# Autonomous pallet stacker forklift

**Who needs it**
- System integrators build automatic lines and stores, and fit our trucks into them under their own fleet software.
- They need a small driverless truck that takes a pallet from the floor, carries it and sets it down at conveyor or low rack height.

**Work**
- Payload 1000 kg, centred 600 mm from the fork heels
- Lift 1000 mm, at full load within 25 s
- At least 1.3 m/s laden on long runs
- 6 h of work between charges

**What it must fit**
- Pallets of 800 x 1200 mm to EN 13698-1, entered from the short side through openings 100 mm high
- Loads up to 1200 mm high, with their centre of mass half way up
- Doorways 900 mm wide and 2100 mm high
- The integrators' 48 V, 30 A charger: two sprung contacts, one 40 mm above the other, their midpoint 136 mm above the floor. Docking may be 50 mm off sideways.

**Limits**
- Mass with battery: 240 kg, for upper floors and goods lifts
- Indoors, on level floors with ridges up to 3 mm

**People**
- It shares aisles with people on foot; ISO 3691-4 applies.
- One person must be able to drive it by hand when the automatic system is off.
- It finds its way without marks on the floor.

**Business**
- 300 trucks a year
- Build cost at most 20,000 euros, bought units included
- Processes and suppliers are open.

---

## What 1000 kg does to a 274 kg truck

The load is 1000 / 274 = 3.65 times the truck's own weight, so the first question is where it stands. Its 9.81 kN acts 600 mm in front of the fork heels. If the front wheels stood at the heels, a counterweight 500 mm behind them would need 1000 × 0.6 / 0.5 = 1200 kg. The truck therefore gets two support legs under the forks. Load rollers at their ends stand 1053 mm from the drive axle and 138 mm beyond the load's centre.

The rollers take 9.81 × 915 / 1053 = 8.5 kN of the payload.

## Choices sized at the brief's limits

| Question | Chosen | Alternative | Why it loses |
|---|---|---|---|
| Balance | Support legs | Counterweight | 1200 kg of ballast |
| Fork over its leg | Folded channel that straddles the leg | Solid fork above the leg | At 200 N/mm² its heel is 25 mm thick; over the 81 mm high leg that makes 106 mm, and the opening is 100 |
| Lift | 500 mm ram with a chain over a pulley | 1000 mm ram | Closed it is about 1.3 m long; raised from the same foot it would reach 2.6 m, far above the truck's 1.91 m |
| Drive | Two wheels in one steered module | Two fixed wheels with their own motors | Turning drags the load rollers sideways: 0.3 × 8.5 kN at 1.05 m is 2.7 kN m |
| Navigation scanner | On a tower | On the deck, at 820 mm | A 1200 mm load at travel height reaches 1568 mm and hides the room behind it |

## Eighty-eight millimetres from floor to fork top

An 80 mm roller, 3 mm of air and a 5 mm fork plate add up to 88 mm. That leaves 12 mm in the pallet's opening.

Each leg is an 80 × 50 × 4 box with a 6 mm doubler above and below. At the mast's foot it carries 4.26 kN × 805 mm = 3.43 kN m. Its section modulus is 36.1 cm³, so the payload adds 95 N/mm². The doublers taper as the moment falls.

Each fork brings 4.9 kN × 0.6 m = 2.9 kN m to its heel. Two 10 mm ribs run down beside the leg, where they are 64 mm deep. Alone they would see 216 N/mm², where S355 yields at 355; the channel shares the load. Fatigue of the welds sets their life, as told below.

The forks are 1150 mm long. Should a pallet rest only on their tips and heels, each tip carries 4.9 × 600 / 1150 = 2.56 kN. The ribs end 825 mm behind it, where the channel alone takes 2.56 × 0.825 = 2.11 kN m. Its section modulus is 9.2 cm³, so it sees 229 N/mm², also short of yield. The fatigue test must include the welds at the ribs' ends.

## Mast, ram and chain

The carriage hangs on a chain 636 mm from the load's centre. Four rollers, 308 mm apart in height, resist the tipping: 9.81 × 636 / 308 / 2 = 10.1 kN each. They run in rolled mast channels. Bronze pads take side thrust.

The ram lifts twice the load and carriage: 2 × 1054 kg × 9.81 = 20.7 kN. A 45 mm bore has 1590 mm², so it needs 130 bar; the relief valve opens at 160. The chain breaks at 66.7 kN and carries 10.3 kN a strand. Check and lowering valves hold the load, and a burst valve guards the hose.

## A drive module whose cables never twist

Both motors stand on a fixed plate, and the gear housing turns below them on a crossed roller ring. The traction motor sits on the steering axis and drives the wheels at 72/17 × 48/12 = 16.9 to 1.

- **Traction:** rolling at 2 % takes 250 N and speeding up at 0.05 g takes 630 N. Together that is 73 N m at the 165 mm wheels. The drive gives 50 N m rated and 150 peak.
- **Steering:** if both tyres skid at friction 0.6 under 2.9 kN, they need 0.6 × 2.9 kN × 94 mm = 164 N m. The geared motor and its 5 to 1 ring gear give 190. Normally a differential lets the wheels roll apart and the need is lower.
- **Brake:** 8 N m on the motor gives 1640 N at the tyres, or 0.13 g laden.

Two sprung castors steady the body. Each is pressed down with 300 N, so most of the weight at that end stays on the drive wheels.

## Sharing the aisle

Four safety scanners, a rubber contact edge and a sensor in each fork tip guard people nearby. Two switches on the bulkhead see a cam on the carriage, and both are covered only at 220 to 280 mm of lift. Full speed is allowed only there.

The contact edge runs unbroken across the front and along both sides, and nothing stands out beyond it. Fixed tines under the charging contacts would carry no rated load, stretch the truck from 1.67 to 2.58 m, and could trip or strike people at ankle height.

The forks reach under the pallet's far board, to 550 mm beyond the load's centre. With that centre 600 mm up, the load rocks only from 550 / 600 = 0.92 g. Forks of 1000 mm would end 55 mm short of that board and carry the pallet no farther out than its middle cross board, whose far edge lies 72.5 mm beyond the centre. The load would then rock from 72.5 / 600 = 0.12 g, just above a fault stop.

In a fault stop forks first the drive tyres skid, at an estimated 0.1 g at most. The truck therefore slows at 0.05 g that way and keeps to 0.8 m/s, from which it stops in 0.8² / (2 × 0.49) = 0.65 m.

For driving by hand there is a sprung tiller. A switch frees the brake only between 15° and 65° of tilt.

## Making 300 a year for 20,000 euros

Scanners, drives and battery take much of the money, so the structure must do without dies and patterns. Nearly all of it is laser-cut, folded or sawn, then welded. The gear housing is milled from blocks, since a casting would need the same seats milled anyway. The tiller head's two shells are the only moulded parts.

| Pieces | Material | Process |
|---|---|---|
| Legs, mast channels | S355 | Sawn, welded |
| Forks, ribs, carriage | S355 | Laser-cut, forks folded, welded |
| Bulkhead, shelf, skirt | S235 | Laser-cut, folded |
| Top beam, tower | S235 | Sawn, drilled, welded |
| Cover, side panels, screen housing | DC01 | Laser-cut, folded |
| Gear case, gear head, tiller seat | Aluminium 6061-T6 | Milled |
| Half shafts, steel gears | 42CrMo4 | Turned; gears hobbed |
| Barrel; rod and piston | S355; C45 | Honed tube; turned |
| Charging bars, their block | Copper, acetal | Milled |
| Tiller head shells | PA6-GF30 | Injection moulded, 3 mm wall, 1° draft |

Motors, differential with bevel pinion, slewing ring, bearings, wheels, castors, chain, pump unit, battery, sensors and most controls are bought.

## Cables and hose

Leads to the carriage run in an energy chain of 48 mm bend radius. Fork-tip leads lie in tubes inside the forks. The tower's lead drops through the top beam and screen housing into a duct on the mast. The hose arches over the deck to the cylinder.

## Building and reaching it

1. Weld the chassis; fit load rollers, castors and scanners.
2. Fit the electrical plates and pump unit.
3. Build the drive module on the bench and bolt it in from below with six screws. For service, two eye bolts in the mast stops lift the finished truck off the module.
4. Set the cylinder, lower the carriage into the mast and hang the chain.
5. Add screen, beam, tower, tiller, skirt, panels, battery and cover.

For service, four screws free the cover, which hangs on two pegs meanwhile. The battery then slides out forward once its clamp is off.

## Check against the brief

| Target | Verdict |
|---|---|
| 1000 kg at 600 mm | To be tested; stresses as above |
| Lift 1000 mm | Missed by about 10 mm: the stroke gives 2 × 500 mm, but the limit switch acts at about 990. Mast stops and switch must rise 10 mm, and the ram needs 5 mm more stroke |
| Conveyor or low rack | Forks at 88 + 990 = 1078 mm set a pallet down at up to 978. The legs, 81 mm high, must pass beneath: do the buyer's stations leave that room? The approach with a raised load needs a trial |
| Full lift in 25 s | To be tested; estimated 18 s at 55 mm/s |
| 1.3 m/s laden | Met cover first, at 1.5; missed forks first, at 0.8, so long runs must go cover first |
| 6 h between charges | To be tested: with a fifth held back, the 40 Ah battery gives 0.8 × 1920 Wh / 240 W = 6.4 h; 30 Ah would give 1440 / 240 = 6.0 h, with no reserve. It must come in 130 × 225 × 330 mm, since speaker and cross rail sit just above, and the mean draw must be measured: over 1536 / 6 = 256 W it falls short |
| Pallet openings | Met: 88 mm in 100 |
| 1200 mm loads | Met at travel height: 1568 mm, below the scanner; at full lift the load hides part of its view |
| Doorway | Met: 792 mm wide, 800 with a pallet; 1910 high |
| 240 kg | Missed: about 274 kg. Can the buyer's floors and lifts bear 280? If not, mast and chassis must lose 34 kg, and their stresses and lean be worked out again |
| 3 mm ridges | Met by the castors, whose wheels follow at least 3.3 mm; to be tested with a ridge under one load roller |
| ISO 3691-4 | To be tested |
| Driving by hand | Drawn, not yet proven: with the key at manual, the tiller steers, drives and lifts through the PLC; one person must try it laden |
| No floor marks | Not shown yet: the tower's scanner sees 360° and 50 m, but its position fixes must be measured in a real aisle |
| Integrators' fleet software | Open: computer and aerial are fitted; the interface must be agreed with the integrators |
| Charger | Met for contacts up to 48 mm wide: bars 40 mm apart about 136 mm, 148 mm long |
| 300 a year, 20,000 euros | Not costed; served by welded plate and a single moulded assembly. Bought units and made parts must be priced and added up before release |

The trade-offs I accept, save where something must change:

- The welds at the fork heels are the weakest point, estimated at 100,000 full-load lifts. They need regular inspection, and the carriage must be replaced after a number of lifts that a fatigue test sets: the tubes for the fork-tip leads leave the ribs only 2 mm to thicken.
- Mast and scanner lean about 1° under a raised full load, so the truck takes its position before it lifts.
- Beside the body, a small triangle that ends 70 mm outside the contact edge stays unseen. Turning speed must be tested and cut until the edge alone keeps a foot there unhurt.

The model below has no lighter mast or chassis, no added lift and no set turning speed yet. Heels and turning speed hold up its release, as do the missing lift, the battery's mean draw, the cost and the buyer's answers.

design.py (build123d, millimetres) builds the pieces and their assembly, and ends with product, the parts list, where each made piece names the folder of its shop programs. Its other words: bodies: what moves as one, the first standing still; joins: how the copies of a body hold; joints: a tree, each at 0 in the pose drawn; stops: copies that meet at the end of a range; loops: pins that close a linkage; couples: gears, screws, belts and cables; rolls: how it runs on the floor; springs: their two ends; cables: drawn only; order: each copy with the way it comes from, and how far; show: about six seconds of the product at work; along: threaded on before the wire is fixed; carries: the load of its use; yearly: how many are made in a year; spec: the ratings, loads, sizes and flows of such a product; drives: what moves each axis; tools: tool points with their payload; tolerances: datums, sizes and fits that matter, by piece. Part 1 of 6:

FILE: design.py
"""Autonomous pallet stacker: 1000 kg at a 600 mm load centre, 1000 mm lift.

x runs across the truck, y from the orange cover toward the fork tips, z up from the floor.
"""

import math
from functools import cache

from build123d import *


# Body
HALF = 350  # half the width over the side panels
BACK_Y, BULKHEAD_T, BULKHEAD_HALF = 265, 3, 346  # the bulkhead's back, against which the mast stands
WALL_Y = BACK_Y - BULKHEAD_T
DECK_Z, DECK_Y = 820, 166  # top and front edge of the deck
SHELF_Z, SHELF_T = 312, 3
COVER_T, COVER_R, COVER_GAP, KNEE_Z, SLOPE = 1.5, 2, 3, 750, 24
NOTCH_W, NOTCH_Y = 76, 13  # opening for the tiller
COVER_SCREWS = [(x, 175) for x in (-280, -60, 60, 280)]
COVER_PEGS = [(x, 175) for x in (-170, 170)]  # the cover hangs on them while its screws are out
PANEL_T, PANEL_LIP, FRONT_LIP = 2, 20, 7  # the battery slides out past the front lip
PANEL_SCREWS = [(336, z) for z in (80, 290, 670, 790)]  # from behind
SKIRT_Y, SKIRT_T, FACET, BAND_H = -68, 3, 50, 26
SKIRT_SCREWS = [(x, 15) for x in (-270, -120, 30, 180)]  # their heads locate the cover and stay out of the battery's way
SLOT_Z, SLOT_X, SLOT_Y = (140, 187), 205, 50  # scanner slots
LINER, LINER_AT, LINER_TURN = (58, 82, 1.5), (208, -61), 31  # a wall in each slot, just behind the scanner's last ray
RIM_Z, RIM_T, RIM_HALF, RIM_Y, RIM_R, RIM_INSIDE = 56, 4, 378, (-88, 290), 60, (322, -41)
RIM_FRONT_SCREWS = [(x, -50) for x in (-260, -60, 60, 260)]
RIM_SIDE_SCREWS = [(335, y) for y in (100, 225)]
EDGE_W, EDGE_H = 18, 16  # rubber contact edge
CHEEK_X, CHEEK_T, SEAT_Z, SEAT_END = 165, 5, 105, 80  # drive bay walls and scanner seats
LUG_W, LUG_H, LUG_L = 25, 10, 200
BAFFLE_Y, BAFFLE_T = 75, 2
SCANNER_AT, SCANNER_HOLES, SCANNER_PLUG = (300, -10), 40, (38, 15)  # its screws, and its plug's reach and height
REAR_SCANNER_AT, HANGER_T = (306, 298, 200), 4  # one hangs upside down behind each rear corner and sees that flank and, under the raised forks, aft
SONAR_AT = (-202, 227)

# Charging contacts
CHARGE_Z, CHARGE_PLATE, CHARGE_PLATE_T = 136, (254, 95, 190), 1.5
CHARGE_BLOCK, BAR, BAR_PITCH, BAR_SUNK = (170, 90, 14), (148, 26, 14), 40, 11
BAR_STUDS, BAR_TAP, BAR_SLEEVE, BLOCK_SCREWS, BLOCK_TAP = 60, (6, 9), 10, 150, (4, 10.8)

# Mast, legs and load rollers
TRACK = 202  # centre of each fork and leg
MAST_X, MAST_W, MAST_D, MAST_T, MAST_TOP = 242, 42, 83, 10, 1452
MAST_Y, GUSSET_T = BACK_Y + MAST_D / 2, 6
LEG, LEG_Z, LEG_END = (80, 50, 4), 25, 1105  # width, height and wall; under the forks
DOUBLER_T, DOUBLER_Y, DOUBLER_TIP = 6, (360, 870), 20  # on top of each leg and under it; they taper as the bending moment falls
LEG_TOP, DIAPHRAGM_Y = LEG_Z + LEG[1] + DOUBLER_T, BACK_Y + MAST_D - MAST_T
BASE_TUBE, BASE_Y, PEDESTAL, PEDESTAL_CAP_T = (50, 50, 3), 325, (50, 50, 3), 8
STEER_Y, WHEELBASE = 100, 1053  # the steering axis
ROLLER_Y, ROLLER_D, ROLLER_W = STEER_Y + WHEELBASE, 80, 70
HORN_T, HORN_Y, ROLLER_PIN_D = 10, 1010, 20  # the plates that carry a load roller
POLE_RING, PICKUP_D, PICKUP_GAP = (48, 58, 2), 8, 1  # a magnetic ring on the right load roller gives the speed over the ground
PICKUP_R, LEG_WAY_Y = sum(POLE_RING[:2]) / 4, 1087  # its pickup stands in the horn, and the lead runs inside the leg
BEAM, BEAM_TOP, BEAM_END_T = (40, 60, 4), 1478, 8
BEAM_Y = BACK_Y - BEAM[0] / 2
MAST_STOP, EYE_BOLT = (65, 28, 16), 10  # two eye bolts hoist the truck, which hangs plumb under the stops
NUT_BAR, PLUG_WELD, PLUG_WELDS = (170, 16, 8), 10, (-47, 0, 47)
BEAM_SCREWS = [(286, 1426), (286, 1442)]
DROP_X, DROP_Y = -22, BEAM_Y - 3  # the tower's cable leaves the beam
LIMIT_AT, LIMIT_GAP = (-189, 1442), 2.5  # upper limit switch

# Tower, screen and cable duct
TOWER, TOWER_R, TOWER_Y, TOWER_TOP = (100, 100, 2), 8, 140, 1794
FOOT_HALF, FOOT_Y, FOOT_T, STRAP_H, STRAP_T, RIB_X = 88, 78, 6, 32, 5, 50
FOOT_SCREWS = (-70, -24, 24, 70)
TROUGH, TROUGH_Y = (44, 24, 2), 108  # cable way between the ribs
CROWN_HALF, CROWN_Y, CROWN_T = 57, (78, 250), 4
CAP_TOP, CAP_Y, CAP_T, CAP_FRONT = 1820, (72, 190), 3, 43
LIDAR_Y, LEVEL_PLATE, LEVEL_SCREWS = 132, (84, 3), [(-35, -12), (35, -12), (0, 36)]
LEVEL_JACKS = [(-35, -22), (35, -22), (10, 36)]
HEIGHT, LIDAR_HOLES = 1910, 40  # its screws
HOOD, HOOD_Z, HOOD_T = (84, 52, 55), 1742, 2  # housing of the downward camera
HOOD_PIVOT, HOOD_SLIT, HOOD_SLIT_X = (46, 1768), (30, 4), 31
SCREEN, SCREEN_AT, SCREEN_T, WINDOW = (320, 220, 47), (-152, 1260), 1.5, (268, 184)
SCREEN_LUG_T, SCREEN_BACK_T, SCREEN_PLAY, GLASS_GAP, VESA = 6, 3, 0.4, 0.5, 75
SCREEN_Y = BACK_Y - SCREEN_LUG_T  # the housing's back
SCREEN_BOLTS = [(-288, 1230), (-288, 1290), (-262, 1260)]
SCREEN_CASE_SCREWS, SCREEN_OUTLET = (110, 14), (-258, 1180)
DUCT, DUCT_Y, DUCT_Z, DUCT_SCREWS = (30, 30, 1.5), 318, (800, 1440), (840, 1090, 1340)
AERIAL_X, AERIAL_LEAD_Z, DUCT_CAP_T = -292, 1418, 6

# Carriage and forks
LIFT, LOAD_CENTRE, HEEL_Y, FORK_L = 1000, 600, 415, 1150
FORK_W, FORK_H, FORK_T, FORK_R, FORK_Z = 136, 60, 5, 10, 88
FACE_T, CARRIAGE_Y, CARRIAGE_TOP, TOP_BAR_T, SHOULDER = 6, 353, 442, 8, 325
FACE_Y = HEEL_Y - FACE_T
SHOULDER_EDGE, SHOULDER_SLOT = ((TRACK + FORK_W / 2, 190), (SHOULDER, 405)), (9, 56, 17, 0.8)  # width, length, distance from the edge, place along it
RIB_T, RIB_OFF, RIB_TAPER, FORK_TONGUE = 10, 43, (450, 740), 56
RIB_LOW = LEG_Z - DOUBLER_T  # at the heel a rib reaches as low as the leg
FACE_FOOT, NOTCH_PLAY = (80, 125), 0.2  # the face plate runs down beside the ribs, and the forks are welded to it all round
SIDE_X, SIDE_T, SIDE_Y, CABLE_WAY = 183, 12, BACK_Y + 12, (385, 260)  # the cables pass the ribs by a slot
MAST_ROLLER = (25, 62, 25)  # bore, diameter, width
ROLL_PLAY = (MAST_D - 2 * MAST_T - MAST_ROLLER[1]) / 2
STUBS = [(MAST_Y - ROLL_PLAY, 114), (MAST_Y + ROLL_PLAY, 422)]  # the load tips the carriage against both flanges
STUB_COLLAR, STUB_SEAT, PAD_SOCKET, PAD_SHIM, PAD_PLAY = 5, 30, (8, 10), 0.5, 0.5
ANCHOR_BAR_T, ANCHOR_LUG_T, ANCHOR_NOTCH = 12, 20, 45
PALLET_SWITCH_AT = (110, 105)  # it meets the cross board of an EN 13698-1 pallet, on the floor (100 to 122) and on the forks (88 to 110)
CAMERA_Z, CAMERA_HOLES, JUNCTION, JUNCTION_AT, JUNCTION_HOLES = 150, 104, (48, 28, 18), (105, 165), 58
TIP_SENSOR_D, TIP_SENSOR_L, TIP_SENSOR_Z, CONDUIT, CONDUIT_Z = 12, 28, 73, (8, 1, 1060), 68  # in each fork
WIRE_AT = (127, 335)  # draw wire
TRAVEL_LIFT, CAM_W, CAM_T, CAM_Z = (220, 280), 20, 3, (90, 435)  # a cam on the carriage covers both height switches only between these lifts
CAM_X, HEIGHT_SWITCH, HEIGHT_SWITCH_GAP = SIDE_X + SIDE_T - CAM_W / 2, (12, 50), 2
HEIGHT_SWITCH_Z = (CAM_Z[0] + TRAVEL_LIFT[1], CAM_Z[1] + TRAVEL_LIFT[0])
LOOP_R, LOOP_H, LOOP_W, LOOP_Z = 48, 18, 26, 235  # energy chain: bend radius, height, width, and the middle of its bend with the forks down
LOOP_X = (SIDE_X - LOOP_H / 2 - 2 * LOOP_R, SIDE_X - LOOP_H / 2)  # its fixed and its moving leg
LOOP_SCREWS, LOOP_END_L, LOOP_END_T, LOOP_END_Z, GLAND_PITCH, LOOP_GLAND_Z = 12, 22, 2.5, 394, 22, 795
LOOP_GLANDS = [(LOOP_X[0] + k * GLAND_PITCH, LOOP_GLAND_Z) for k in (0, 1)]

# Lift cylinder and chain
STROKE, BORE, BARREL_D, ROD_D = LIFT / 2, 45, 55, 30
CHAIN_R, CHAIN_Y = 48, BACK_Y + 18  # both strands lie on the truck's centre line; the fixed one passes behind the top beam
RAM_Y = CHAIN_Y + CHAIN_R
STAY_T, STAY_Z, STAY_HOLES, STAY_TAP = 16, 765, 70, (8, 15)
BAND_D, BAND_EAR, BAND_GAP, BAND_HOLES = 68, 20, 1, 70  # a solid cap clamps the barrel, so no weld lies on the piston's way
BAND_HALF, BAND_TAP, LOOP_TAP = BAND_HOLES / 2 + 9, (6, 16), (4, 8)
CYLINDER_Z, PORT_Z, BARREL_Z, GLAND_TOP = 320, 338, (355, 985), 1000  # its foot
PISTON_Z, PISTON_L, ROD_TOP, ROD_STUD = 365, 60, 1085, 24
GLAND_Z = PISTON_Z + PISTON_L + STROKE
PULLEY_Z, YOKE_BLOCK, YOKE_T, PULLEY_PIN_D = 1195, (50, 35, 55), 8, 25  # behind the screen
CHAIN_PITCH, CHAIN_H, CHAIN_PLATE, CHAIN_PIN, CHAIN_W, CHAIN_LINKS = 15.875, 15.09, 2.48, 5.96, 23, 12  # leaf chain BL544, ISO 4347
BARREL_LUG_Z, ANCHOR_RISE, ANCHOR_SLOT, ANCHOR_HOLE = 950, 37, (5.2, 17), 6
ANCHOR_D, ANCHOR_HEAD, ANCHOR_TIP, ANCHOR_THREAD = 24, -16, 7.5, (12, 57)  # the head, its ends from the chain pin, and the thread
HOSE_X, HOSE_Y, HOSE_TOP, HOSE_D = -100, 205, 1018, 17
PORT_FACE, PORT_TURN, VALVE_L, ELBOW_L, OIL_BORE = 25, 18, 48, 26, 6.4  # the port points left and 18 degrees forward
PORT_D, PORT_PITCH, PORT_DEEP, PORT_FLAT = 13.157, 1.337, 13, 24  # G1/4, ISO 228, with the sealing face of ISO 1179-1
PUMP_AT, PUMP_BLOCK, PUMP_HOLES, PUMP_FLANGE = (HOSE_X - ELBOW_L - VALVE_L - 60, 530), (120, 120, 60), (104, 34), (88, 6)

# Drive module
WHEEL_D, WHEEL_W, WHEEL_X = 165, 39.5, 74
AXLE_Z = WHEEL_D / 2
CASE_HALF, CASE_LIP, CASE_R, CASE_BORE, CASE_TOP, PINION_HOLE = 66, 71, 62, 100, 168, 32
CAP_PCD, CAP_FLANGE, CAP_SHIM_T, CAP_NOSE, CAP_BEARING, CAP_END = 112, 6, 0.5, 57, 69, 91
CASE_BOLTS, CASE_DOWELS, DOWEL_POSITION = (60, 104), 108, 0.02
HEAD_TOP, HEAD_FLOOR, HEAD_SEATS, HEAD_PASSAGE, HEAD_NOSE = 243, 215, (185, 200), 36, 112
SPUR = (1, 17, 72)  # module, motor pinion, gear
SHAFT_X = SPUR[0] * (SPUR[1] + SPUR[2]) / 2
SPUR_Z, SPUR_W, SPUR_BORE, SPUR_ROOM, PINION_ROOM = 217, 16, 18, 78, 26
BEVEL, BEVEL_FACE, BEVEL_SHIFT = (2, 12, 48), 15, 0.35
DIFFERENTIAL_HALF, DIFFERENTIAL_BORE = 68.5, (20, 60)
TAPER_20 = (20, 42, 15, 12, 16.4, 14, 5.2, 15)  # 32004: bore, outside, width, outer ring, its raceway's least radius and angle, rollers' diameter and number
TAPER_30 = (30, 55, 17, 13, 22.1, 16, 5.9, 19)  # 32006
BALL_20, BORE_CLIP = (20, 47, 14), (49.5, 1.85, 1.75)  # 6204-2RS; groove, its width and the thickness of a DIN 472 ring
CUP_FIT = 0.04  # P7 seats for the outer rings, in aluminium
RING = (2, 18, 90)  # module, pinions, ring gear
STEER_X = RING[0] * (RING[1] + RING[2]) / 2
RING_W, SLEW, SLEW_LAND, SLEW_PCD, SLEW_SCREWS = 14, (80, 165, 22), 2, (97, 148), 10
SLEW_Z = HEAD_TOP + RING_W + SLEW_LAND
PLATE_Z, PLATE_T, PLATE = SLEW_Z + SLEW[2], 10, (318, 234)  # its edges leave room for the lugs' welds
PLATE_TOP = PLATE_Z + PLATE_T
PLATE_BOLTS = [(side * 149, y) for side in (-1, 1) for y in (-80, 0, 80)]
MOTOR_PILOT, MOTOR_PCD, REDUCER_PILOT, REDUCER_PCD, ENCODER_PILOT, ENCODER_PCD = 70, 90, 40, 52, 20, 30
PINION_Z, PINION_HUB, SET_SCREW_Z, STEER_SHAFT = HEAD_TOP + 1, 14, 22, 16
STEER_RANGE, STOP_R, STOP_ANGLE, STOP_POST = 90, 106, 110, (24, 56)
WHEEL_KEY, SIDE_KEY, SPUR_KEY, STEER_KEY = (6, 6, 20), (6, 6, 32), (6, 6, 16), (5, 5, 25)  # DIN 6885 A
AXLE_STEP, AXLE_END, WHEEL_BORE = 86, 112.5, 20
AXLE_TAP, CAP_TAP, CASE_TAP, POST_TAP, DOWEL_HOLE = (8, 18), (5, 12), (8, 22), (12, 18), (6, 10)  # diameter and depth
SLEW_TAP, MOTOR_TAP, RING_DOWEL, STEER_SET_SCREW, ENCODER_SET_SCREW = (5, 10), 6, 5, 5, 3
BACKLASH = 0.08  # for each millimetre of module

# Sprung castors
CASTOR_AT, CASTOR_D, CASTOR_W, CASTOR_TRAIL, CASTOR_HOLES, CASTOR_H = (246.5, 130), 75, 40, 28, (80, 60), 104
CASTOR_TRAVEL, ARM_T, ARM_REACH, KNUCKLE, BRIDGE_T = 5, 8, 110, (25, 56), 4  # it rises and drops by the travel
SPRING_WIRE, SPRING_D, SPRING_COILS, SPRING_FREE, SPRING_L = 4, 34, 3.5, 73, 62  # 28 N/mm: 300 N on a level floor, so the drive wheels keep the rest
SPRING_POST_D, SPRING_NECK_D, SPRING_SPIGOT, SPRING_TAP = 25, 14, (12, 6), (8, 20)
ARM_TOP = CASTOR_H + ARM_T
HINGE_Z, BRIDGE_Z = ARM_TOP + KNUCKLE[0] / 2, ARM_TOP + SPRING_L

# Tiller
TILLER_Y, PIVOT, TILT = 65, (50, 800), 80
BRACKET_Z, BRACKET_T, RAIL, RAIL_X, RAIL_Z = 745, 3, (30, 70, 2), (-172, MAST_X), 715
SEAT_W, SEAT_Y, SEAT_TOP, SEAT_NOSE, SEAT_TAIL = 64, (18, 36, 102, 192), 814, 780, 792
SEAT_SLOT_Y, SEAT_FLOOR, PIVOT_SPACER, PIVOT_PLAY = 28, 762, 6, 0.3  # the spacers keep the tongues' welds clear of the seat
LEAD_AT, LEAD_WELL, CLIP_AT, CLIP_REACH = (-12, 128), 26, (110, 724), 11  # the tiller's lead drops through the seat and hangs in a loop
SEAT_SCREWS = [(side * 23, y) for side in (-1, 1) for y in (50, 155)]
TONGUE_T, TONGUE_GAP, TAIL_R, TAIL_ANGLE, STOP_PIN_R = 6, 7, 28, -20, 22
SEAT_SLOT = TONGUE_GAP + 2 * (TONGUE_T + 1 + PIVOT_SPACER + PIVOT_PLAY)
SPRING_EYE, PIVOT_D, BUSH_D, CROSS_PIN_D = (182, 780), 12, 14, 6
CROSS_PIN_HOLE, SEAT_TAP = CROSS_PIN_D - 0.02, (6, 15)
TAIL = (PIVOT[0] + TAIL_R * math.sin(math.radians(TAIL_ANGLE)), PIVOT[1] - TAIL_R * math.cos(math.radians(TAIL_ANGLE)))
HUB_D, HUB_TOP, NECK_D, POST_Z, POST = 70, 866, 46, (900, 1091), (50, 30, 2)
SWIVEL_BUSH, SWIVEL_RANGE, SWIVEL_SCREW_Z, SWIVEL_FLAT = (35, 39, 26, 47, 2), 44, 833, 9  # bore, outside, length and flange; the neck turns in the hub to steer
HUB_FLOOR, NECK_END, NECK_BORE, NECK_OUTLET, MAGNET, STEER_SENSOR = 822, 824, 20, 884, (6, 3), (12, 20)
CARRIER_SEAT, GLUE_GAP = (20, 5), 0.05  # an aluminium carrier keeps the hub's steel 7 from the magnet's poles
GRIP_Z, GRIP_SPAN, GRIP_D, HANDLE = 1078, 390, 25, (20, 2, 380)
HANDLE_HOLE, HEAD_LEAD_Z, SHELL_SEAT = HANDLE[0] + 0.2, GRIP_Z - 16, 6
SHELL, SHELL_Z, SHELL_T, DRAFT = (120, 60, 56), 1075, 3, 1
SHELL_SCREWS = [(side * 45, -17) for side in (-1, 1)] + [(45, 18), (-50, 18)]
BELLY_X, STICK_AT, KEYPAD_X = -28, (-38, 0), 8
TILT_SENSOR_D, TILT_SENSOR_AT, TILT_SENSOR_GAP = 8, (56.5, 782), 1  # it sees a tongue's tail from 15 to 65 degrees of tilt; outside that the brake is on

# Deck controls and what the cover hides
STOP_AT, START_AT, KEY_AT, ISOLATOR_AT, PANEL_HOLE = (-308, 215), (-250, 215), (-190, 215), (303, 220), 22.3
BATTERY, BATTERY_AT, CLAMP_T, CLAMP_SCREWS = (130, 225, 330), (267, 149.5), 3, (254, 280)
GUIDE_T, GUIDE_H, GUIDE_Y, GUIDE_FLARE = 2, 40, 46, (30, 11)  # the battery slides on the shelf between two flared strips
BATTERY_TOP = SHELF_Z + BATTERY[2]
CLAMP_Z = BATTERY_TOP + 19
SPEAKER_AT, SPEAKER_HOLES = (295, 712), 53
POWER_PLATE, POWER_AT, POWER_HOLES, PANEL_PLATE_T, SPACER_L = (240, 350), (42, 500), (220, 330), 3, 8
POWER_Y = WALL_Y - SPACER_L - PANEL_PLATE_T
CONTROL_X, CONTROL_Y, CONTROL_Z = (-331, -140), 115, (325, 725)
CONTROL_SCREWS = [(-311, z) for z in (345, 620, 705)]
EAR_T = 3
# Cased units: size, the plate's face, each copy's place on it, cooling fins, and terminals (x, z, and the width of a plug)
UNITS = {
    "Traction drive": ((140, 100, 45), POWER_Y, [(20, 400)], 4, {"plus": (50, 5), "minus": (50, -30), "motor": (-45, -30, 28), "encoder": (-45, 5, 20),
        "bus": (0, 5, 20), "stop": (0, -30, 20), "logic": (24, -12, 14)}),
    "Steering drive": ((120, 75, 35), POWER_Y, [(20, 505)], 3, {"plus": (45, 2), "minus": (45, -24), "motor": (5, -24, 24), "encoder": (5, 2, 20),
        "bus": (-38, 2, 20), "stop": (-38, -24, 20), "logic": (-17, -11, 14)}),
    "Contactor": ((44, 60, 50), POWER_Y, [(-40, 610), (36, 610)], 0, {"left": (-11, 16), "right": (11, 16), "mirror": (0, -2, 16), "coil": (0, -18, 16)}),
    "Charge contactor": ((44, 60, 50), POWER_Y, [(112, 610)], 0, {"left": (-11, 16), "right": (11, 16), "mirror": (0, -2, 16), "coil": (0, -18, 16)}),
    "Charge diode": ((60, 24, 30), POWER_Y, [(75, 659)], 0, {"in": (18, 0), "out": (-18, 0)}),
    "Charge fuse": ((48, 22, 20), POWER_Y, [(-10, 659)], 0, {"in": (12, 0), "out": (-12, 0)}),
    "Precharge unit": ((48, 22, 20), POWER_Y, [(70, 561)], 0, {"in": (-12, 0), "out": (12, 0)}),
    "Main fuse": ((22, 80, 30), POWER_Y, [(135, 505)], 0, {"in": (0, -26), "out": (0, 26)}),
    "Control fuse": ((40, 22, 20), POWER_Y, [(-10, 561)], 0, {"in": (10, 0), "out": (-10, 0)}),
    "Return bar": ((22, 80, 22), POWER_Y, [(135, 400)], 0, {"low": (0, -28), "middle": (0, 0), "high": (0, 28)}),
    "Computer": ((150, 100, 50), CONTROL_Y, [(-236, 668)], 4, {"tower": (-50, 0, 24), "screen": (-15, 0, 24), "aerial": (15, 0, 12), "carriage": (50, 0, 24),
                                                               "supply": (-50, -32, 20), "plc": (0, -32, 20), "speaker": (50, -32, 14)}),
    "PLC": ((150, 85, 45), CONTROL_Y, [(-236, 565)], 0, {"supply": (-55, 26, 20), "computer": (-18, 26, 20), "tiller": (18, 26, 24), "battery": (55, 26, 20),
                                                         "relay": (-55, 0, 20), "limit": (-18, 0, 14), "charge": (18, 0, 14), "bus": (55, 0, 20),
                                                         "outputs": (-55, -26, 24), "sonar": (-18, -26, 14), "height": (18, -26, 20), "angle": (55, -26, 20)}),
    "Safety relay": ((68, 90, 60), CONTROL_Y, [(-278, 465)], 0, {"plc": (-16, 34, 26), "buttons": (16, 34, 26), "supply": (-16, 17, 26), "drives": (16, 17, 26),
                                                                 "height": (-16, 0, 26), "roller": (16, 0, 26), "feedback": (-16, -17, 26), "motion": (16, -17, 26),
                                                                 "scanners": (-16, -34, 26), "guards": (16, -34, 26)}),
    "Converter": ((70, 90, 35), CONTROL_Y, [(-196, 465)], 3, {"out": (0, 2, 40), "in": (0, -28, 24)}),
}
PLUG_H = 6
BOARD, BOARD_R, BOARD_AT, BOARD_HOLES, STANDOFF_L = (150, 80, 1.6), 2, (-230, 370), (140, 70), 8
BOARD_PLUGS = {"supply": (-60, 31), "inputs": (-19, 31), "valve": (-55, -31), "pump": (-35, -31), "main": (-15, -31), "charge": (15, -31),
               "brake1": (35, -31), "brake2": (55, -31)}
WALL_GROMMETS = [(-257, 760), (130, 200), (-260, 235), (260, 235), (TRACK, LEG_Z + LEG[1] / 2)]
SHELF_GROMMETS = [(-312, 55), (-190, 55), (183, 55), (130, 238), (-100, 238)]
WIRE_ENCODER_Z, WIRE_ENCODER_HOLES = 125, 70

PITCH = {3: 0.5, 4: 0.7, 5: 0.8, 6: 1, 8: 1.25, 10: 1.5, 12: 1.75}
CLEAR = {3: 3.4, 4: 4.5, 5: 5.5, 6: 6.6, 8: 9, 10: 11, 12: 13}
COARSE = {4: 4.8, 5: 5.8, 6: 7, 8: 10}  # ISO 273, where a screw meets a weldment
CLINCH = {3: 4.2, 4: 5.4, 5: 6.4}  # holes for self-clinching nuts
LEAD_HOLE, PAIR_HOLE, LOOM_HOLE = 10, 14, 20  # for the grommets of one, two and more cables
GROMMETS = {LEAD_HOLE: (7, 14), PAIR_HOLE: (10, 18), LOOM_HOLE: (15, 25)}  # bore and flange
RIGHT, LEFT, AFT, FORE, UP, DOWN = (1, 0, 0), (-1, 0, 0), (0, 1, 0), (0, -1, 0), (0, 0, 1), (0, 0, -1)
ON_FLOOR = (Align.CENTER, Align.CENTER, Align.MIN)
CUT = Mode.SUBTRACT
SIDES = (-1, 1)


# ---------------------------------------------------------------- features

def span(middle, size):
    return middle - size / 2, middle + size / 2


def grid(dx, dy, x=0, y=0):
    return [(x + i * dx / 2, y + j * dy / 2) for i in SIDES for j in SIDES]


def polar(r, angle):
    return r * math.cos(math.radians(angle)), r * math.sin(math.radians(angle))


def ring_of(pcd, count, start=0):
    return [polar(pcd / 2, start + k * 360 / count) for k in range(count)]


def block(x, y, z, mode=Mode.ADD):
    """A box between the limits x, y and z."""
    with Locations(tuple(sum(v) / 2 for v in (x, y, z))):
        Box(*[abs(v[1] - v[0]) for v in (x, y, z)], mode=mode)


def boss(d, points, way, length, mode=Mode.ADD):
    """Cylinders that start at the points and run along way."""
    with Locations(*[Plane(p, z_dir=way) for p in points]):
        Cylinder(d / 2, length, align=ON_FLOOR, mode=mode)


def drill(d, points, way, depth):
    boss(d, points, way, depth, CUT)


def blind_hole(d, points, way, depth):
    """Holes that end in the drill's point."""
    drill(d, points, way, depth)
    with Locations(*[Plane(Vector(p) + Vector(way) * depth, z_dir=way) for p in points]):
        Cone(d / 2, 0, 0.3 * d, align=ON_FLOOR, mode=CUT)


def tap(d, points, way, depth, pitch=None):
    """Blind threads; the core hole goes three pitches deeper."""
    pitch = pitch or PITCH[d]
    drill(d, points, way, depth)
    drill(d - pitch, points, way, depth + 3 * pitch)


def countersink(d, points, way, depth):
    """Seats for ISO 10642 heads."""
    drill(CLEAR[d], points, way, depth)
    with Locations(*[Plane(p, z_dir=way) for p in points]):
        Cone(1.12 * d, 0, 1.12 * d, align=ON_FLOOR, mode=CUT)


def lead_in(d, points, way, edge=0.5):
    """Chamfers the mouths of bores."""
    with Locations(*[Plane(p, z_dir=way) for p in points]):
        Cone(d / 2 + edge, d / 2 - edge, 2 * edge, align=ON_FLOOR, mode=CUT)


def pin_hole(d, point, way, depth):
    """A reamed hole through a plate, with a lead-in at both ends."""
    drill(d, [point], way, depth)
    lead_in(d, [point], way)
    lead_in(d, [Vector(point) + Vector(way) * depth], -Vector(way))


def hexagon(flats, at, way, length, mode=Mode.ADD):
    with BuildSketch(Plane(at, z_dir=way)) as section:
        RegularPolygon(flats / 2, 6, major_radius=False)
    extrude(section.sketch, length, mode=mode)


def shape(points):
    """A closed outline in the sketch; a third number rounds that corner."""
    area = sum(a[0] * b[1] - b[0] * a[1] for a, b in zip(points, [*points[1:], points[0]]))
    face = Face(Wire.make_polygon([p[:2] for p in (points if area > 0 else points[::-1])]))
    for x, y, *r in points:
        if r:
            face = face.fillet_2d(r[0], [face.vertices().sort_by_distance((x, y, 0))[0]])
    return face


def both_sides(half):
    """An outline completed by its mirror image across u = 0."""
    return [*half, *[(-p[0], *p[1:]) for p in half[::-1]]]


def chamfered(points):
    """A turned profile (r, z); a third number breaks that corner."""
    out = []
    for before, p, after in zip([points[-1], *points], points, [*points[1:], points[0]]):
        if len(p) == 2:
            out.append(p)
            continue
        for q in (before, after):
            f = p[2] / math.dist(p[:2], q[:2])
            out.append((p[0] + (q[0] - p[0]) * f, p[1] + (q[1] - p[1]) * f))
    return out


def turn(profile, mode=Mode.ADD):
    """Revolves a profile (r, z) about Z."""
    with BuildSketch(Plane.XZ) as section:
        add(shape(chamfered(profile)))
    revolve(section.sketch, Axis.Z, mode=mode)


def turned(profile):
    with BuildPart() as piece:
        turn(profile)
    return piece.part


def sleeve(bore, d, length, edge=0.3):
    return [(bore / 2, 0, edge), (d / 2, 0, edge), (d / 2, length, edge), (bore / 2, length, edge)]


def fold(plane, a, b, t, r, *bends):
    """Folds a flange on the edge a to b of a sheet that lies on the plane, left of that edge.

    Each bend is (angle, straight length after it); a positive angle folds toward the plane's normal.
    """
    start, end = plane.from_local_coords(a), plane.from_local_coords(b)
    along = (end - start).normalized()
    with BuildSketch(Plane(start, x_dir=along.cross(plane.z_dir), z_dir=-along)) as section:
        with BuildLine():
            for level in (0, t):
                p, heading = Vector(0, level), 0
                for angle, length in bends:
                    p = JernArc(p, polar(1, heading), r + (t - level if angle > 0 else level), angle) @ 1
                    heading += angle
                    p = PolarLine(p, length, heading) @ 1
                if level:
                    Line(first, p)
                first = p
            Line((0, 0), (0, t))
        make_face()
    extrude(section.sketch, (end - start).length, dir=along)


def setback(angle, r):
    """From the corner of a bend's outer faces back to where its radius r begins."""
    return r * math.tan(math.radians(angle / 2))


def box_section(w, h, wall, r=None):
    """Cold-formed hollow section; without r its corners are those of EN 10219."""
    r = r or 2 * wall
    RectangleRounded(w, h, r)
    RectangleRounded(w - 2 * wall, h - 2 * wall, r - wall, mode=CUT)


def half_tooth(module, teeth, r, shift=0, backlash=0):
    """Half the angle of a 20 degree involute tooth at radius r."""
    pressure, pitch_r = math.radians(20), module * teeth / 2
    there = math.acos(min(pitch_r * math.cos(pressure) / r, 1))
    thick = module * (math.pi / 2 + 2 * shift * math.tan(pressure)) - backlash
    return math.degrees(thick / (2 * pitch_r) + math.tan(pressure) - pressure - math.tan(there) + there)


def teeth_outline(module, teeth):
    """A spur gear with one tooth on +X."""
    pitch_r = module * teeth / 2
    root, tip = pitch_r - 1.25 * module, pitch_r + module
    foot = max(root, pitch_r * math.cos(math.radians(20)))
    flank = lambda r, k, side: polar(r, k * 360 / teeth + side * half_tooth(module, teeth, r, 0, BACKLASH * module))
    edges = []
    for k in range(teeth):
        for side in SIDES:
            edges.append(Edge.make_three_point_arc(*[flank(r, k, side) for r in (foot, (foot + tip) / 2, tip)]))
            if foot > root:
                edges.append(Edge.make_line(flank(root, k, side), flank(foot, k, side)))
        edges.append(Edge.make_three_point_arc(flank(tip, k, -1), flank(tip, k, 0), flank(tip, k, 1)))
        edges.append(Edge.make_three_point_arc(flank(root, k, 1), flank(root, k + 0.5, 0), flank(root, k + 1, -1)))
    face = Face(Wire(edges))
    return face if face.normal_at().Z > 0 else -face


def keyway(bore, key):
    """Width, and reach from the axis, of a hub's keyway to DIN 6885."""
    return key[0], bore / 2 + {5: 2.3, 6: 2.8, 8: 3.3}[key[0]]


def key_floor(d, key):
    """From the axis to the floor of a shaft's keyway to DIN 6885."""
    return d / 2 - {5: 3, 6: 3.5, 8: 4}[key[0]]


def cut_keyway(bore, key, z):
    width, reach = keyway(bore, key)
    block((0, reach), span(0, width), z, CUT)


def cut_key_seat(d, key, z):
    with BuildSketch(Plane.YZ.offset(key_floor(d, key))) as seat:
        with Locations((0, z)):
            SlotOverall(key[2], key[0], rotation=90)
    extrude(seat.sketch, d, mode=CUT)


# ---------------------------------------------------------------- chassis

PANEL_NUTS = [(s * x, z) for s in SIDES for x, z in PANEL_SCREWS]
BACK_NUTS = grid(*POWER_HOLES, *POWER_AT) + [(x, CLAMP_Z) for x in CLAMP_SCREWS]


def make_bulkhead():
    """The back wall; its top is folded forward as the deck. Origin on its back, at the floor."""
    top = DECK_Z - 2 * BULKHEAD_T
    wall = lambda points: [(x, 0, z) for x, z in points]
    deck = lambda points: [(x, y - BACK_Y, DECK_Z) for x, y in points]
    with BuildPart() as bulkhead:
        with BuildSketch(Plane.XZ):
            add(shape(both_sides([(MAST_X + 8, LEG_Z - 2, 3), (MAST_X + 16, RIM_Z + 4, 5), (BULKHEAD_HALF, RIM_Z + 4, 3),
                                  (BULKHEAD_HALF, top)])))  # its foot closes the legs
            with Locations(*WALL_GROMMETS):
                Circle(LOOM_HOLE / 2, mode=CUT)
            with Locations(*LOOP_GLANDS):
                Circle(6.2, mode=CUT)
            with Locations(*[(CAM_X, z) for z in HEIGHT_SWITCH_Z]):
                Circle(HEIGHT_SWITCH[0] / 2 + 0.2, mode=CUT)
            with Locations(SPEAKER_AT):  # sound holes
                Circle(4, mode=CUT)
                with PolarLocations(16, 6):
                    Circle(4, mode=CUT)
        extrude(amount=BULKHEAD_T)
        fold(Plane.XZ, (BULKHEAD_HALF, top), (-BULKHEAD_HALF, top), BULKHEAD_T, BULKHEAD_T, (90, WALL_Y - BULKHEAD_T - DECK_Y))
        drill(CLINCH[5], wall(PANEL_NUTS + BACK_NUTS), FORE, BULKHEAD_T)
        drill(3, wall(grid(SPEAKER_HOLES, SPEAKER_HOLES, *SPEAKER_AT) + [(x, WIRE_ENCODER_Z) for x in span(WIRE_AT[0], WIRE_ENCODER_HOLES)]), FORE, BULKHEAD_T)
        drill(CLEAR[5], wall(CONTROL_SCREWS), FORE, BULKHEAD_T)
        drill(CLEAR[8], wall(grid(*PUMP_HOLES, *PUMP_AT)), FORE, BULKHEAD_T)
        drill(COARSE[8], wall([(x, STAY_Z) for x in span(0, STAY_HOLES)]), FORE, BULKHEAD_T)
        drill(PANEL_HOLE, deck([STOP_AT, START_AT, KEY_AT, ISOLATOR_AT]), DOWN, BULKHEAD_T)
        drill(24, deck([(HOSE_X, HOSE_Y)]), DOWN, BULKHEAD_T)
        drill(CLINCH[4], deck(COVER_SCREWS + COVER_PEGS), DOWN, BULKHEAD_T)
    return bulkhead.part


def make_shelf():
    half = HALF - PANEL_T - 0.5
    with BuildPart() as shelf:
        with BuildSketch():
            add(shape(both_sides([(HALF - FACET - 1, SKIRT_Y + 0.5, 6), (half, SKIRT_Y + FACET - 1, 3), (half, WALL_Y)])))
            with Locations((0, STEER_Y)):  # the motors stand through it
                RectangleRounded(2 * STEER_X + 74, 104, 10, mode=CUT)
            with Locations(*SHELF_GROMMETS):
                Circle(LOOM_HOLE / 2, mode=CUT)
            with Locations(*SKIRT_SCREWS):
                Circle(COARSE[5] / 2, mode=CUT)
            with Locations(*[(s * CASTOR_AT[0], CASTOR_AT[1]) for s in SIDES]):  # a driver reaches the castors' stop screws
                Circle(8, mode=CUT)
        extrude(amount=-SHELF_T)
    return shelf.part


SCANNER_SCREWS = ring_of(SCANNER_HOLES, 4, 45)


def scanner_holes():
    return [(SCANNER_AT[0] + x, SCANNER_AT[1] + y) for x, y in ring_of(SCANNER_HOLES, 4)]


def make_right_cheek():
    """A wall of the drive bay, folded out at its foot to seat a scanner."""
    front, foot, top = SKIRT_Y + SKIRT_T + 0.5, SEAT_Z + 2 * CHEEK_T, SHELF_Z - SHELF_T
    out = BULKHEAD_HALF - CHEEK_X
    seat = lambda points: [(x - CHEEK_X, y, SEAT_Z) for x, y in points]
    with BuildPart() as cheek:
        with BuildSketch(Plane.YZ):
            add(shape([(front, foot), (WALL_Y, foot), (WALL_Y, top), (35, top), (35, top - 8, 3), (front, top - 8, 5)]))
            with Locations((165, 205)):
                RectangleRounded(140, 100, 25, mode=CUT)
            with Locations((-40, 235)):  # cable way
                SlotOverall(60, 28, rotation=90, mode=CUT)
        extrude(amount=CHEEK_T)
        fold(Plane.YZ, (front, foot), (SEAT_END, foot), CHEEK_T, CHEEK_T, (90, out - 2 * CHEEK_T))
        with BuildSketch(Plane.XY.offset(SEAT_Z)):  # follows the skirt's facet
            add(shape([(out - FACET, front), (out, front), (out, front + FACET)]))
        extrude(amount=CHEEK_T, mode=CUT)
        drill(CLEAR[5], seat(scanner_holes()), UP, CHEEK_T)
    return cheek.part


def mirrored(part):
    with BuildPart() as other:
        add(mirror(part, Plane.YZ, mode=Mode.PRIVATE))
    return other.part


def make_left_cheek():
    return mirrored(make_right_cheek())


def make_drive_lug():
    with BuildPart() as lug:
        Box(LUG_W, LUG_L, LUG_H, align=ON_FLOOR)
        drill(8, [(x - CHEEK_X + LUG_W / 2, y, 0) for x, y in PLATE_BOLTS if x > 0], UP, LUG_H)
    return lug.part


def make_baffle():
    """Ties the seat to the shelf, carries a castor bridge and closes the view behind a scanner. Origin in the corner of seat and cheek."""
    w, h = BULKHEAD_HALF - CHEEK_X - CHEEK_T, SHELF_Z - SHELF_T - SEAT_Z - CHEEK_T
    with BuildPart() as baffle:
        with BuildSketch(Plane.XZ):
            add(shape(chamfered([(0, 0, CHEEK_T + 1), (w, 0), (w, h), (0, h)])))
        extrude(amount=BAFFLE_T / 2, both=True)
    return baffle.part


def make_slot_liner():
    """Stands on a scanner seat and closes the view into the drive bay. Origin at its front end."""
    length, high, t = LINER
    with BuildPart() as liner:
        with BuildSketch(Plane.XZ):
            add(shape([(0, 0), (length, 0), (length, high, 3), (0, high, 3)]))
        extrude(amount=t / 2, both=True)
    return liner.part


def make_battery_guide():
    """Origin on its inner face, at half its height; its front end flares toward +X."""
    with BuildPart() as guide:
        with BuildSketch(Plane.YZ):
            add(shape([(GUIDE_Y, -GUIDE_H / 2), (WALL_Y, -GUIDE_H / 2), (WALL_Y, GUIDE_H / 2), (GUIDE_Y, GUIDE_H / 2)]))
        extrude(amount=GUIDE_T)
        fold(Plane.YZ, (GUIDE_Y, GUIDE_H / 2), (GUIDE_Y, -GUIDE_H / 2), GUIDE_T, GUIDE_T, GUIDE_FLARE)
    return guide.part


def make_scanner_hanger():
    """Stands out from the bulkhead; its root clears the side panel's lip. Origin on the scanner's axis."""
    root = BACK_Y - REAR_SCANNER_AT[1]
    with BuildPart() as hanger:
        with BuildSketch():
            add(shape([(-28, root), (12, root), (24, root + 12, 5), (24, 24, 6), (-24, 24, 6)]))
            with Locations(*SCANNER_SCREWS):
                Circle(CLEAR[5] / 2, mode=CUT)
        extrude(amount=HANGER_T / 2, both=True)
    return hanger.part


CLIP_X = -SEAT_W / 2 - 2 - 2 * BRACKET_T  # the tiller bracket's left side


def make_tiller_bracket():
    """A channel that stands out from the cross rail. Origin on its top."""
    half, front, root = SEAT_W / 2 + 2, SEAT_Y[1] - 2, WALL_Y - RAIL[0]
    with BuildPart() as bracket:
        with BuildSketch(Plane.XY.offset(-BRACKET_T)):
            add(shape(both_sides([(half, front), (half, root)])))
            with Locations(*SEAT_SCREWS):
                Circle(CLEAR[6] / 2, mode=CUT)
            with Locations(LEAD_AT):
                Circle(LOOM_HOLE / 2, mode=CUT)
        extrude(amount=BRACKET_T)
        for s, ends in ((1, (front, root)), (-1, (root, front))):
            fold(Plane.XY.offset(-BRACKET_T), (s * half, ends[0]), (s * half, ends[1]), BRACKET_T, BRACKET_T, (-90, 54))
        with BuildSketch(Plane.YZ):
            add(shape([(front, -24), (root - 40, -60), (front, -60)]))
        extrude(amount=SEAT_W, both=True, mode=CUT)
        drill(4, [(CLIP_X, CLIP_AT[0] + CLIP_REACH, CLIP_AT[1] - BRACKET_Z)], RIGHT, BRACKET_T)
    return bracket.part


def upright(holes):
    """Rolled mast channel, open toward +X. Origin at the middle of its back, at the floor."""
    with BuildPart() as channel:
        with BuildSketch(Plane.XY.offset(LEG_TOP)):
            Rectangle(MAST_W, MAST_D, align=(Align.MIN, Align.CENTER))
            with Locations((MAST_T, 0)):
                Rectangle(MAST_W, MAST_D - 2 * MAST_T, align=(Align.MIN, Align.CENTER), mode=CUT)
        extrude(amount=MAST_TOP - LEG_TOP)
        for d, points in holes:
            drill(d, [(0, y - MAST_Y, z) for y, z in points], RIGHT, MAST_T)
    return channel.part


LEFT_UPRIGHT_TAPS = [(6, BEAM_SCREWS), (4, [(DUCT_Y, z) for z in DUCT_SCREWS])]
RIGHT_UPRIGHT_TAPS = [(6, [(2 * MAST_Y - y, z) for y, z in BEAM_SCREWS])]


def make_left_upright():
    return upright(LEFT_UPRIGHT_TAPS)


def make_right_upright():
    return upright(RIGHT_UPRIGHT_TAPS)


def box_tube(section, length):
    with BuildPart() as tube:
        with BuildSketch():
            box_section(*section)
        extrude(amount=length)
    return tube.part


LEG_L, BASE_TUBE_L, PEDESTAL_L = LEG_END - BACK_Y, 2 * TRACK - LEG[0], CYLINDER_Z - PEDESTAL_CAP_T - LEG_Z - BASE_TUBE[1]
LEG_OUTLET = (LEG[0] / 2, 0, LEG_WAY_Y - BACK_Y)


def make_leg():
    with BuildPart() as tube:
        with BuildSketch():
            box_section(*LEG)
        extrude(amount=LEG_L)
        drill(PAIR_HOLE, [LEG_OUTLET], LEFT, LEG[2])
    return tube.part


def make_leg_doubler():
    full, end = DOUBLER_Y
    with BuildPart() as doubler:
        with BuildSketch():
            add(shape(both_sides([(LEG[0] / 2, BACK_Y), (LEG[0] / 2, full, 200), (DOUBLER_TIP / 2, end, 8)])))
        extrude(amount=DOUBLER_T)
    return doubler.part


def make_leg_diaphragm():
    """Stands inside a leg, under the upright's rear flange"""
    w, h, wall = LEG
    with BuildPart() as diaphragm:
        with BuildSketch():
            add(shape(chamfered([(x, y, wall) for x, y in both_sides([(w / 2 - wall - 0.4, wall + 0.4 - h / 2), (w / 2 - wall - 0.4, h / 2 - wall)])])))
            Circle(LEAD_HOLE / 2, mode=CUT)
        extrude(amount=MAST_T)
    return diaphragm.part


def make_cross_rail():
    """Carries the tiller's moment to the uprights."""
    return box_tube(RAIL, RAIL_X[1] - RAIL_X[0])


def make_base_tube():
    return box_tube(BASE_TUBE, BASE_TUBE_L)


def make_pedestal():
    return box_tube(PEDESTAL, PEDESTAL_L)


def make_pedestal_cap():
    with BuildPart() as cap:
        with BuildSketch():
            add(shape(both_sides([(29, BACK_Y - RAM_Y), (29, 28, 4)])))
            Circle(10.2, mode=CUT)  # socket for the cylinder's foot
        extrude(amount=-PEDESTAL_CAP_T)
    return cap.part


def make_mast_gusset():
    with BuildPart() as gusset:
        with BuildSketch(Plane.YZ):
            add(shape([(BACK_Y + 6, LEG_Z + 12, 4), (BACK_Y + MAST_D, LEG_Z + 12, 4), (BACK_Y + MAST_D - 6, 200, 8), (BACK_Y + 6, 200, 8)]))
        extrude(amount=GUSSET_T)
    return gusset.part

def make_roller_horn():
    """One of the two plates at a leg's end. Origin on the load roller's axis."""
    z = ROLLER_D / 2
    with BuildPart() as horn:
        with BuildSketch(Plane.YZ):
            add(shape([(HORN_Y - ROLLER_Y, LEG_Z + 10 - z, 5), (-60, LEG_Z + 4 - z), (-20, -22, 20), (26, -22, 20), (26, 30, 20), (HORN_Y - ROLLER_Y, 30, 5)]))
            with Locations((-PICKUP_R, 0)):
                Circle(PICKUP_D / 2, mode=CUT)
            with Locations((LEG_WAY_Y - ROLLER_Y, LEG_Z + LEG[1] / 2 - z)):
                Circle(LEAD_HOLE / 2, mode=CUT)
        extrude(amount=HORN_T)
        pin_hole(ROLLER_PIN_D, (0, 0, 0), RIGHT, HORN_T)
    return horn.part


ROLLER_PIN_L = LEG[0] + 2 * HORN_T
ROLLER_PIN = [(0, -3), (13, -3, 0.5), (13, 0), (10.02, 0), (10.02, HORN_T - 1), (9.99, HORN_T), (9.99, ROLLER_PIN_L + 0.2), (9.5, ROLLER_PIN_L + 0.2),
              (9.5, ROLLER_PIN_L + 1.5), (9.99, ROLLER_PIN_L + 1.5), (9.99, ROLLER_PIN_L + 5, 1), (0, ROLLER_PIN_L + 5)]
OUTER_SPACER, INNER_SPACER = sleeve(20.3, 27, (LEG[0] - ROLLER_W) / 2 - 0.2), sleeve(20.3, 27, ROLLER_W - 28)


def make_roller_pin():
    return turned(ROLLER_PIN)


def make_outer_spacer():
    return turned(OUTER_SPACER)


def make_inner_spacer():
    return turned(INNER_SPACER)


def hinge_pin(width, tight):
    """A headed 12 mm pin for a fork of that width: tight under its head, grooved for a DIN 471 ring."""
    return [(0, -4), (9, -4, 1), (9, 0), (6.02, 0), (6.02, tight), (5.98, tight + 1), (5.98, width + 0.2), (5.75, width + 0.2), (5.75, width + 1.3),
            (5.98, width + 1.3), (5.98, width + 4, 0.6), (0, width + 4)]


BRIDGE_W = KNUCKLE[1] + 2 * (1.3 + BRIDGE_T)
POST_STOP, POST_TOP = SPRING_L - CASTOR_TRAVEL, SPRING_L + BRIDGE_T + CASTOR_TRAVEL
SPRING_POST = [(0, -SPRING_SPIGOT[1]), (SPRING_SPIGOT[0] / 2 - 0.1, -SPRING_SPIGOT[1], 0.5), (SPRING_SPIGOT[0] / 2 - 0.1, 0), (SPRING_POST_D / 2, 0, 0.5),
               (SPRING_POST_D / 2, POST_STOP, 0.5), (SPRING_NECK_D / 2, POST_STOP), (SPRING_NECK_D / 2, POST_TOP, 0.5), (0, POST_TOP)]
CASTOR_PIN = hinge_pin(BRIDGE_W, BRIDGE_T - 0.5)


def make_castor_arm():
    """Carries a castor and swings about its knuckle. Origin on the castor's axis."""
    x, y = CASTOR_HOLES[0] / 2 + 12, CASTOR_HOLES[1] / 2 + 12
    with BuildPart() as arm:
        with BuildSketch():
            add(shape(both_sides([(x, -y, 10), (x, y, 10), (KNUCKLE[1] / 2 - 3, 75, 20), (KNUCKLE[1] / 2 - 3, ARM_REACH + KNUCKLE[0] / 2 + 4, 3)])))
            Circle(SPRING_SPIGOT[0] / 2, mode=CUT)
            with Locations(*grid(*CASTOR_HOLES)):
                Circle(4, mode=CUT)
        extrude(amount=ARM_T)
    return arm.part


def make_castor_knuckle():
    side, length = KNUCKLE
    with BuildPart() as knuckle:
        Box(length, side, side)
        pin_hole(BUSH_D, (-length / 2, 0, 0), RIGHT, length)
    return knuckle.part


def make_spring_post():
    """Guides the spring. Its shoulder stops the castor's rise, and the washer on its end the drop."""
    with BuildPart() as post:
        turn(SPRING_POST)
        tap(SPRING_TAP[0], [(0, 0, POST_TOP)], DOWN, SPRING_TAP[1])
    return post.part


def make_castor_spring():
    return plain_ring(SPRING_D - 2 * SPRING_WIRE, SPRING_D, SPRING_L)


def make_castor_bridge():
    """A channel from baffle to bulkhead that takes a castor's hinge and spring. Origin under its web, on the castor's axis."""
    half, front, back = BRIDGE_W / 2 - 2 * BRIDGE_T, BAFFLE_Y + BAFFLE_T / 2 - CASTOR_AT[1], WALL_Y - CASTOR_AT[1]
    hinge = HINGE_Z - BRIDGE_Z
    low = hinge - 13
    with BuildPart() as bridge:
        with BuildSketch():
            add(shape(both_sides([(half, front), (half, back)])))
            SlotOverall(SPRING_NECK_D + 8, SPRING_NECK_D + 2, rotation=90, mode=CUT)
        extrude(amount=BRIDGE_T)
        for s, ends in ((1, (front, back)), (-1, (back, front))):
            fold(Plane.XY, (s * half, ends[0]), (s * half, ends[1]), BRIDGE_T, BRIDGE_T, (-90, -low - BRIDGE_T))
        with BuildSketch(Plane.YZ):
            add(shape([(front, -26), (55, -26, 15), (ARM_REACH - 14, low), (front, low)]))
        extrude(amount=BRIDGE_W, both=True, mode=CUT)
        drill(PIVOT_D, [(-BRIDGE_W / 2, ARM_REACH, hinge)], RIGHT, BRIDGE_W)
    return bridge.part


def make_castor_pin():
    return turned(CASTOR_PIN)


# ---------------------------------------------------------------- covers and skirt

COVER_TOP = DECK_Z + COVER_T
SLOPE_L = (COVER_TOP - KNEE_Z) / math.sin(math.radians(SLOPE))


def make_cover():
    outer, face = COVER_R + COVER_T, Plane.XZ.offset(-COVER_T)
    foot, knee = SHELF_Z + COVER_GAP + outer, KNEE_Z - setback(90 - SLOPE, outer)
    straight = SLOPE_L - setback(90 - SLOPE, outer) - setback(SLOPE, outer)
    slope = Plane((0, 0, KNEE_Z), x_dir=RIGHT, z_dir=(0, *polar(1, 90 + SLOPE)))
    with BuildPart() as cover:
        with BuildSketch(face):
            add(shape(both_sides([(HALF, foot, 2), (HALF, knee)])))
        extrude(amount=COVER_T)
        fold(face, (HALF, knee), (-HALF, knee), COVER_T, COVER_R, (SLOPE - 90, straight), (-SLOPE, 22))
        fold(face, (-300, foot), (300, foot), COVER_T, COVER_R, (-90, 23))
        with BuildSketch(slope):
            add(shape(both_sides([(NOTCH_W / 2, NOTCH_Y, 20), (NOTCH_W / 2, SLOPE_L + 40)])))
        extrude(amount=20, both=True, mode=CUT)
        drill(COARSE[4], [(x, y, DECK_Z) for x, y in COVER_SCREWS], UP, COVER_T)
        drill(7.8, [(x, y, DECK_Z) for x, y in COVER_PEGS], UP, COVER_T)
        drill(10, [(x, y, SHELF_Z + COVER_GAP) for x, y in SKIRT_SCREWS], UP, COVER_T)
    return cover.part


def make_left_panel():
    """Origin on its outer face. Lips lie behind the bulkhead, on the rim and under the cover."""
    bend = 2 * PANEL_T
    rear, foot, front, nose = BACK_Y + PANEL_T - bend, RIM_Z + bend, COVER_T + bend + 0.2, SKIRT_Y + FACET
    under = lambda y: KNEE_Z + y * math.tan(math.radians(SLOPE)) - front / math.cos(math.radians(SLOPE))
    crest = (DECK_Z - under(0)) / math.tan(math.radians(SLOPE))
    with BuildPart() as panel:
        with BuildSketch(Plane.YZ):
            add(shape([(rear, foot), (rear, DECK_Z), (crest, DECK_Z), (front, under(front)), (front, SHELF_Z), (nose, SHELF_Z), (nose, SLOT_Z[1]),
                       (SLOT_Y, SLOT_Z[1], 2), (SLOT_Y, SLOT_Z[0], 2), (nose, SLOT_Z[0]), (nose, foot + 4), (75, foot + 4), (75, foot)]))
        extrude(amount=PANEL_T)
        for a, b in [((rear, foot + 5), (rear, DECK_Z - 2)), ((crest - 22, under(crest - 22)), (front + 6, under(front + 6))), ((80, foot), (rear - 8, foot))]:
            fold(Plane.YZ, a, b, PANEL_T, PANEL_T, (90, PANEL_LIP))
        fold(Plane.YZ, (front, under(front) - 8), (front, SHELF_Z + 4), PANEL_T, PANEL_T, (90, FRONT_LIP))
        drill(COARSE[5], [(HALF - x, BACK_Y, z) for x, z in PANEL_SCREWS], AFT, PANEL_T)
        drill(CLINCH[5], [(HALF - x, y, RIM_Z) for x, y in RIM_SIDE_SCREWS], UP, PANEL_T)
    return panel.part


def make_right_panel():
    return mirrored(make_left_panel())


SKIRT_HALF, FACET_L = HALF - FACET - setback(45, 2 * SKIRT_T), 65
BAR_Z = span(CHARGE_Z, BAR_PITCH)
STUD_HOLES = [(s * BAR_STUDS / 2, z) for z in BAR_Z for s in SIDES]
BLOCK_HOLES = [(x, CHARGE_Z) for x in span(0, BLOCK_SCREWS)]


def make_skirt():
    """Origin on its outer face, at the floor."""
    face, foot, top = Plane.XZ.offset(-SKIRT_T), RIM_Z + 2 * SKIRT_T, SHELF_Z - SHELF_T - 2 * SKIRT_T
    with BuildPart() as skirt:
        with BuildSketch(face):
            add(shape(both_sides([(SKIRT_HALF, foot), (SKIRT_HALF, top)])))
            with Locations((0, CHARGE_Z)):  # room round the live screws
                RectangleRounded(BAR_STUDS + 36, BAR_PITCH + 30, 6, mode=CUT)
            with Locations(*BLOCK_HOLES):
                Circle(CLEAR[4] / 2, mode=CUT)
            with Locations(SONAR_AT):
                Circle(9.2, mode=CUT)
        extrude(amount=SKIRT_T)
        fold(face, (SKIRT_HALF - 8, top), (8 - SKIRT_HALF, top), SKIRT_T, SKIRT_T, (-90, 89))
        fold(face, (8 - SKIRT_HALF, foot), (SKIRT_HALF - 8, foot), SKIRT_T, SKIRT_T, (-90, 20))
        for s, ends in ((1, (foot, top)), (-1, (top, foot))):
            fold(face, (s * SKIRT_HALF, ends[0]), (s * SKIRT_HALF, ends[1]), SKIRT_T, SKIRT_T, (-45, FACET_L))
            block((s * SLOT_X, s * HALF), (0, 2 * FACET), SLOT_Z, CUT)
        drill(CLINCH[5], [(x, y - SKIRT_Y, SHELF_Z - SHELF_T) for x, y in SKIRT_SCREWS], DOWN, SKIRT_T)
        drill(CLINCH[5], [(x, y - SKIRT_Y, RIM_Z) for x, y in RIM_FRONT_SCREWS], UP, SKIRT_T)
    return skirt.part
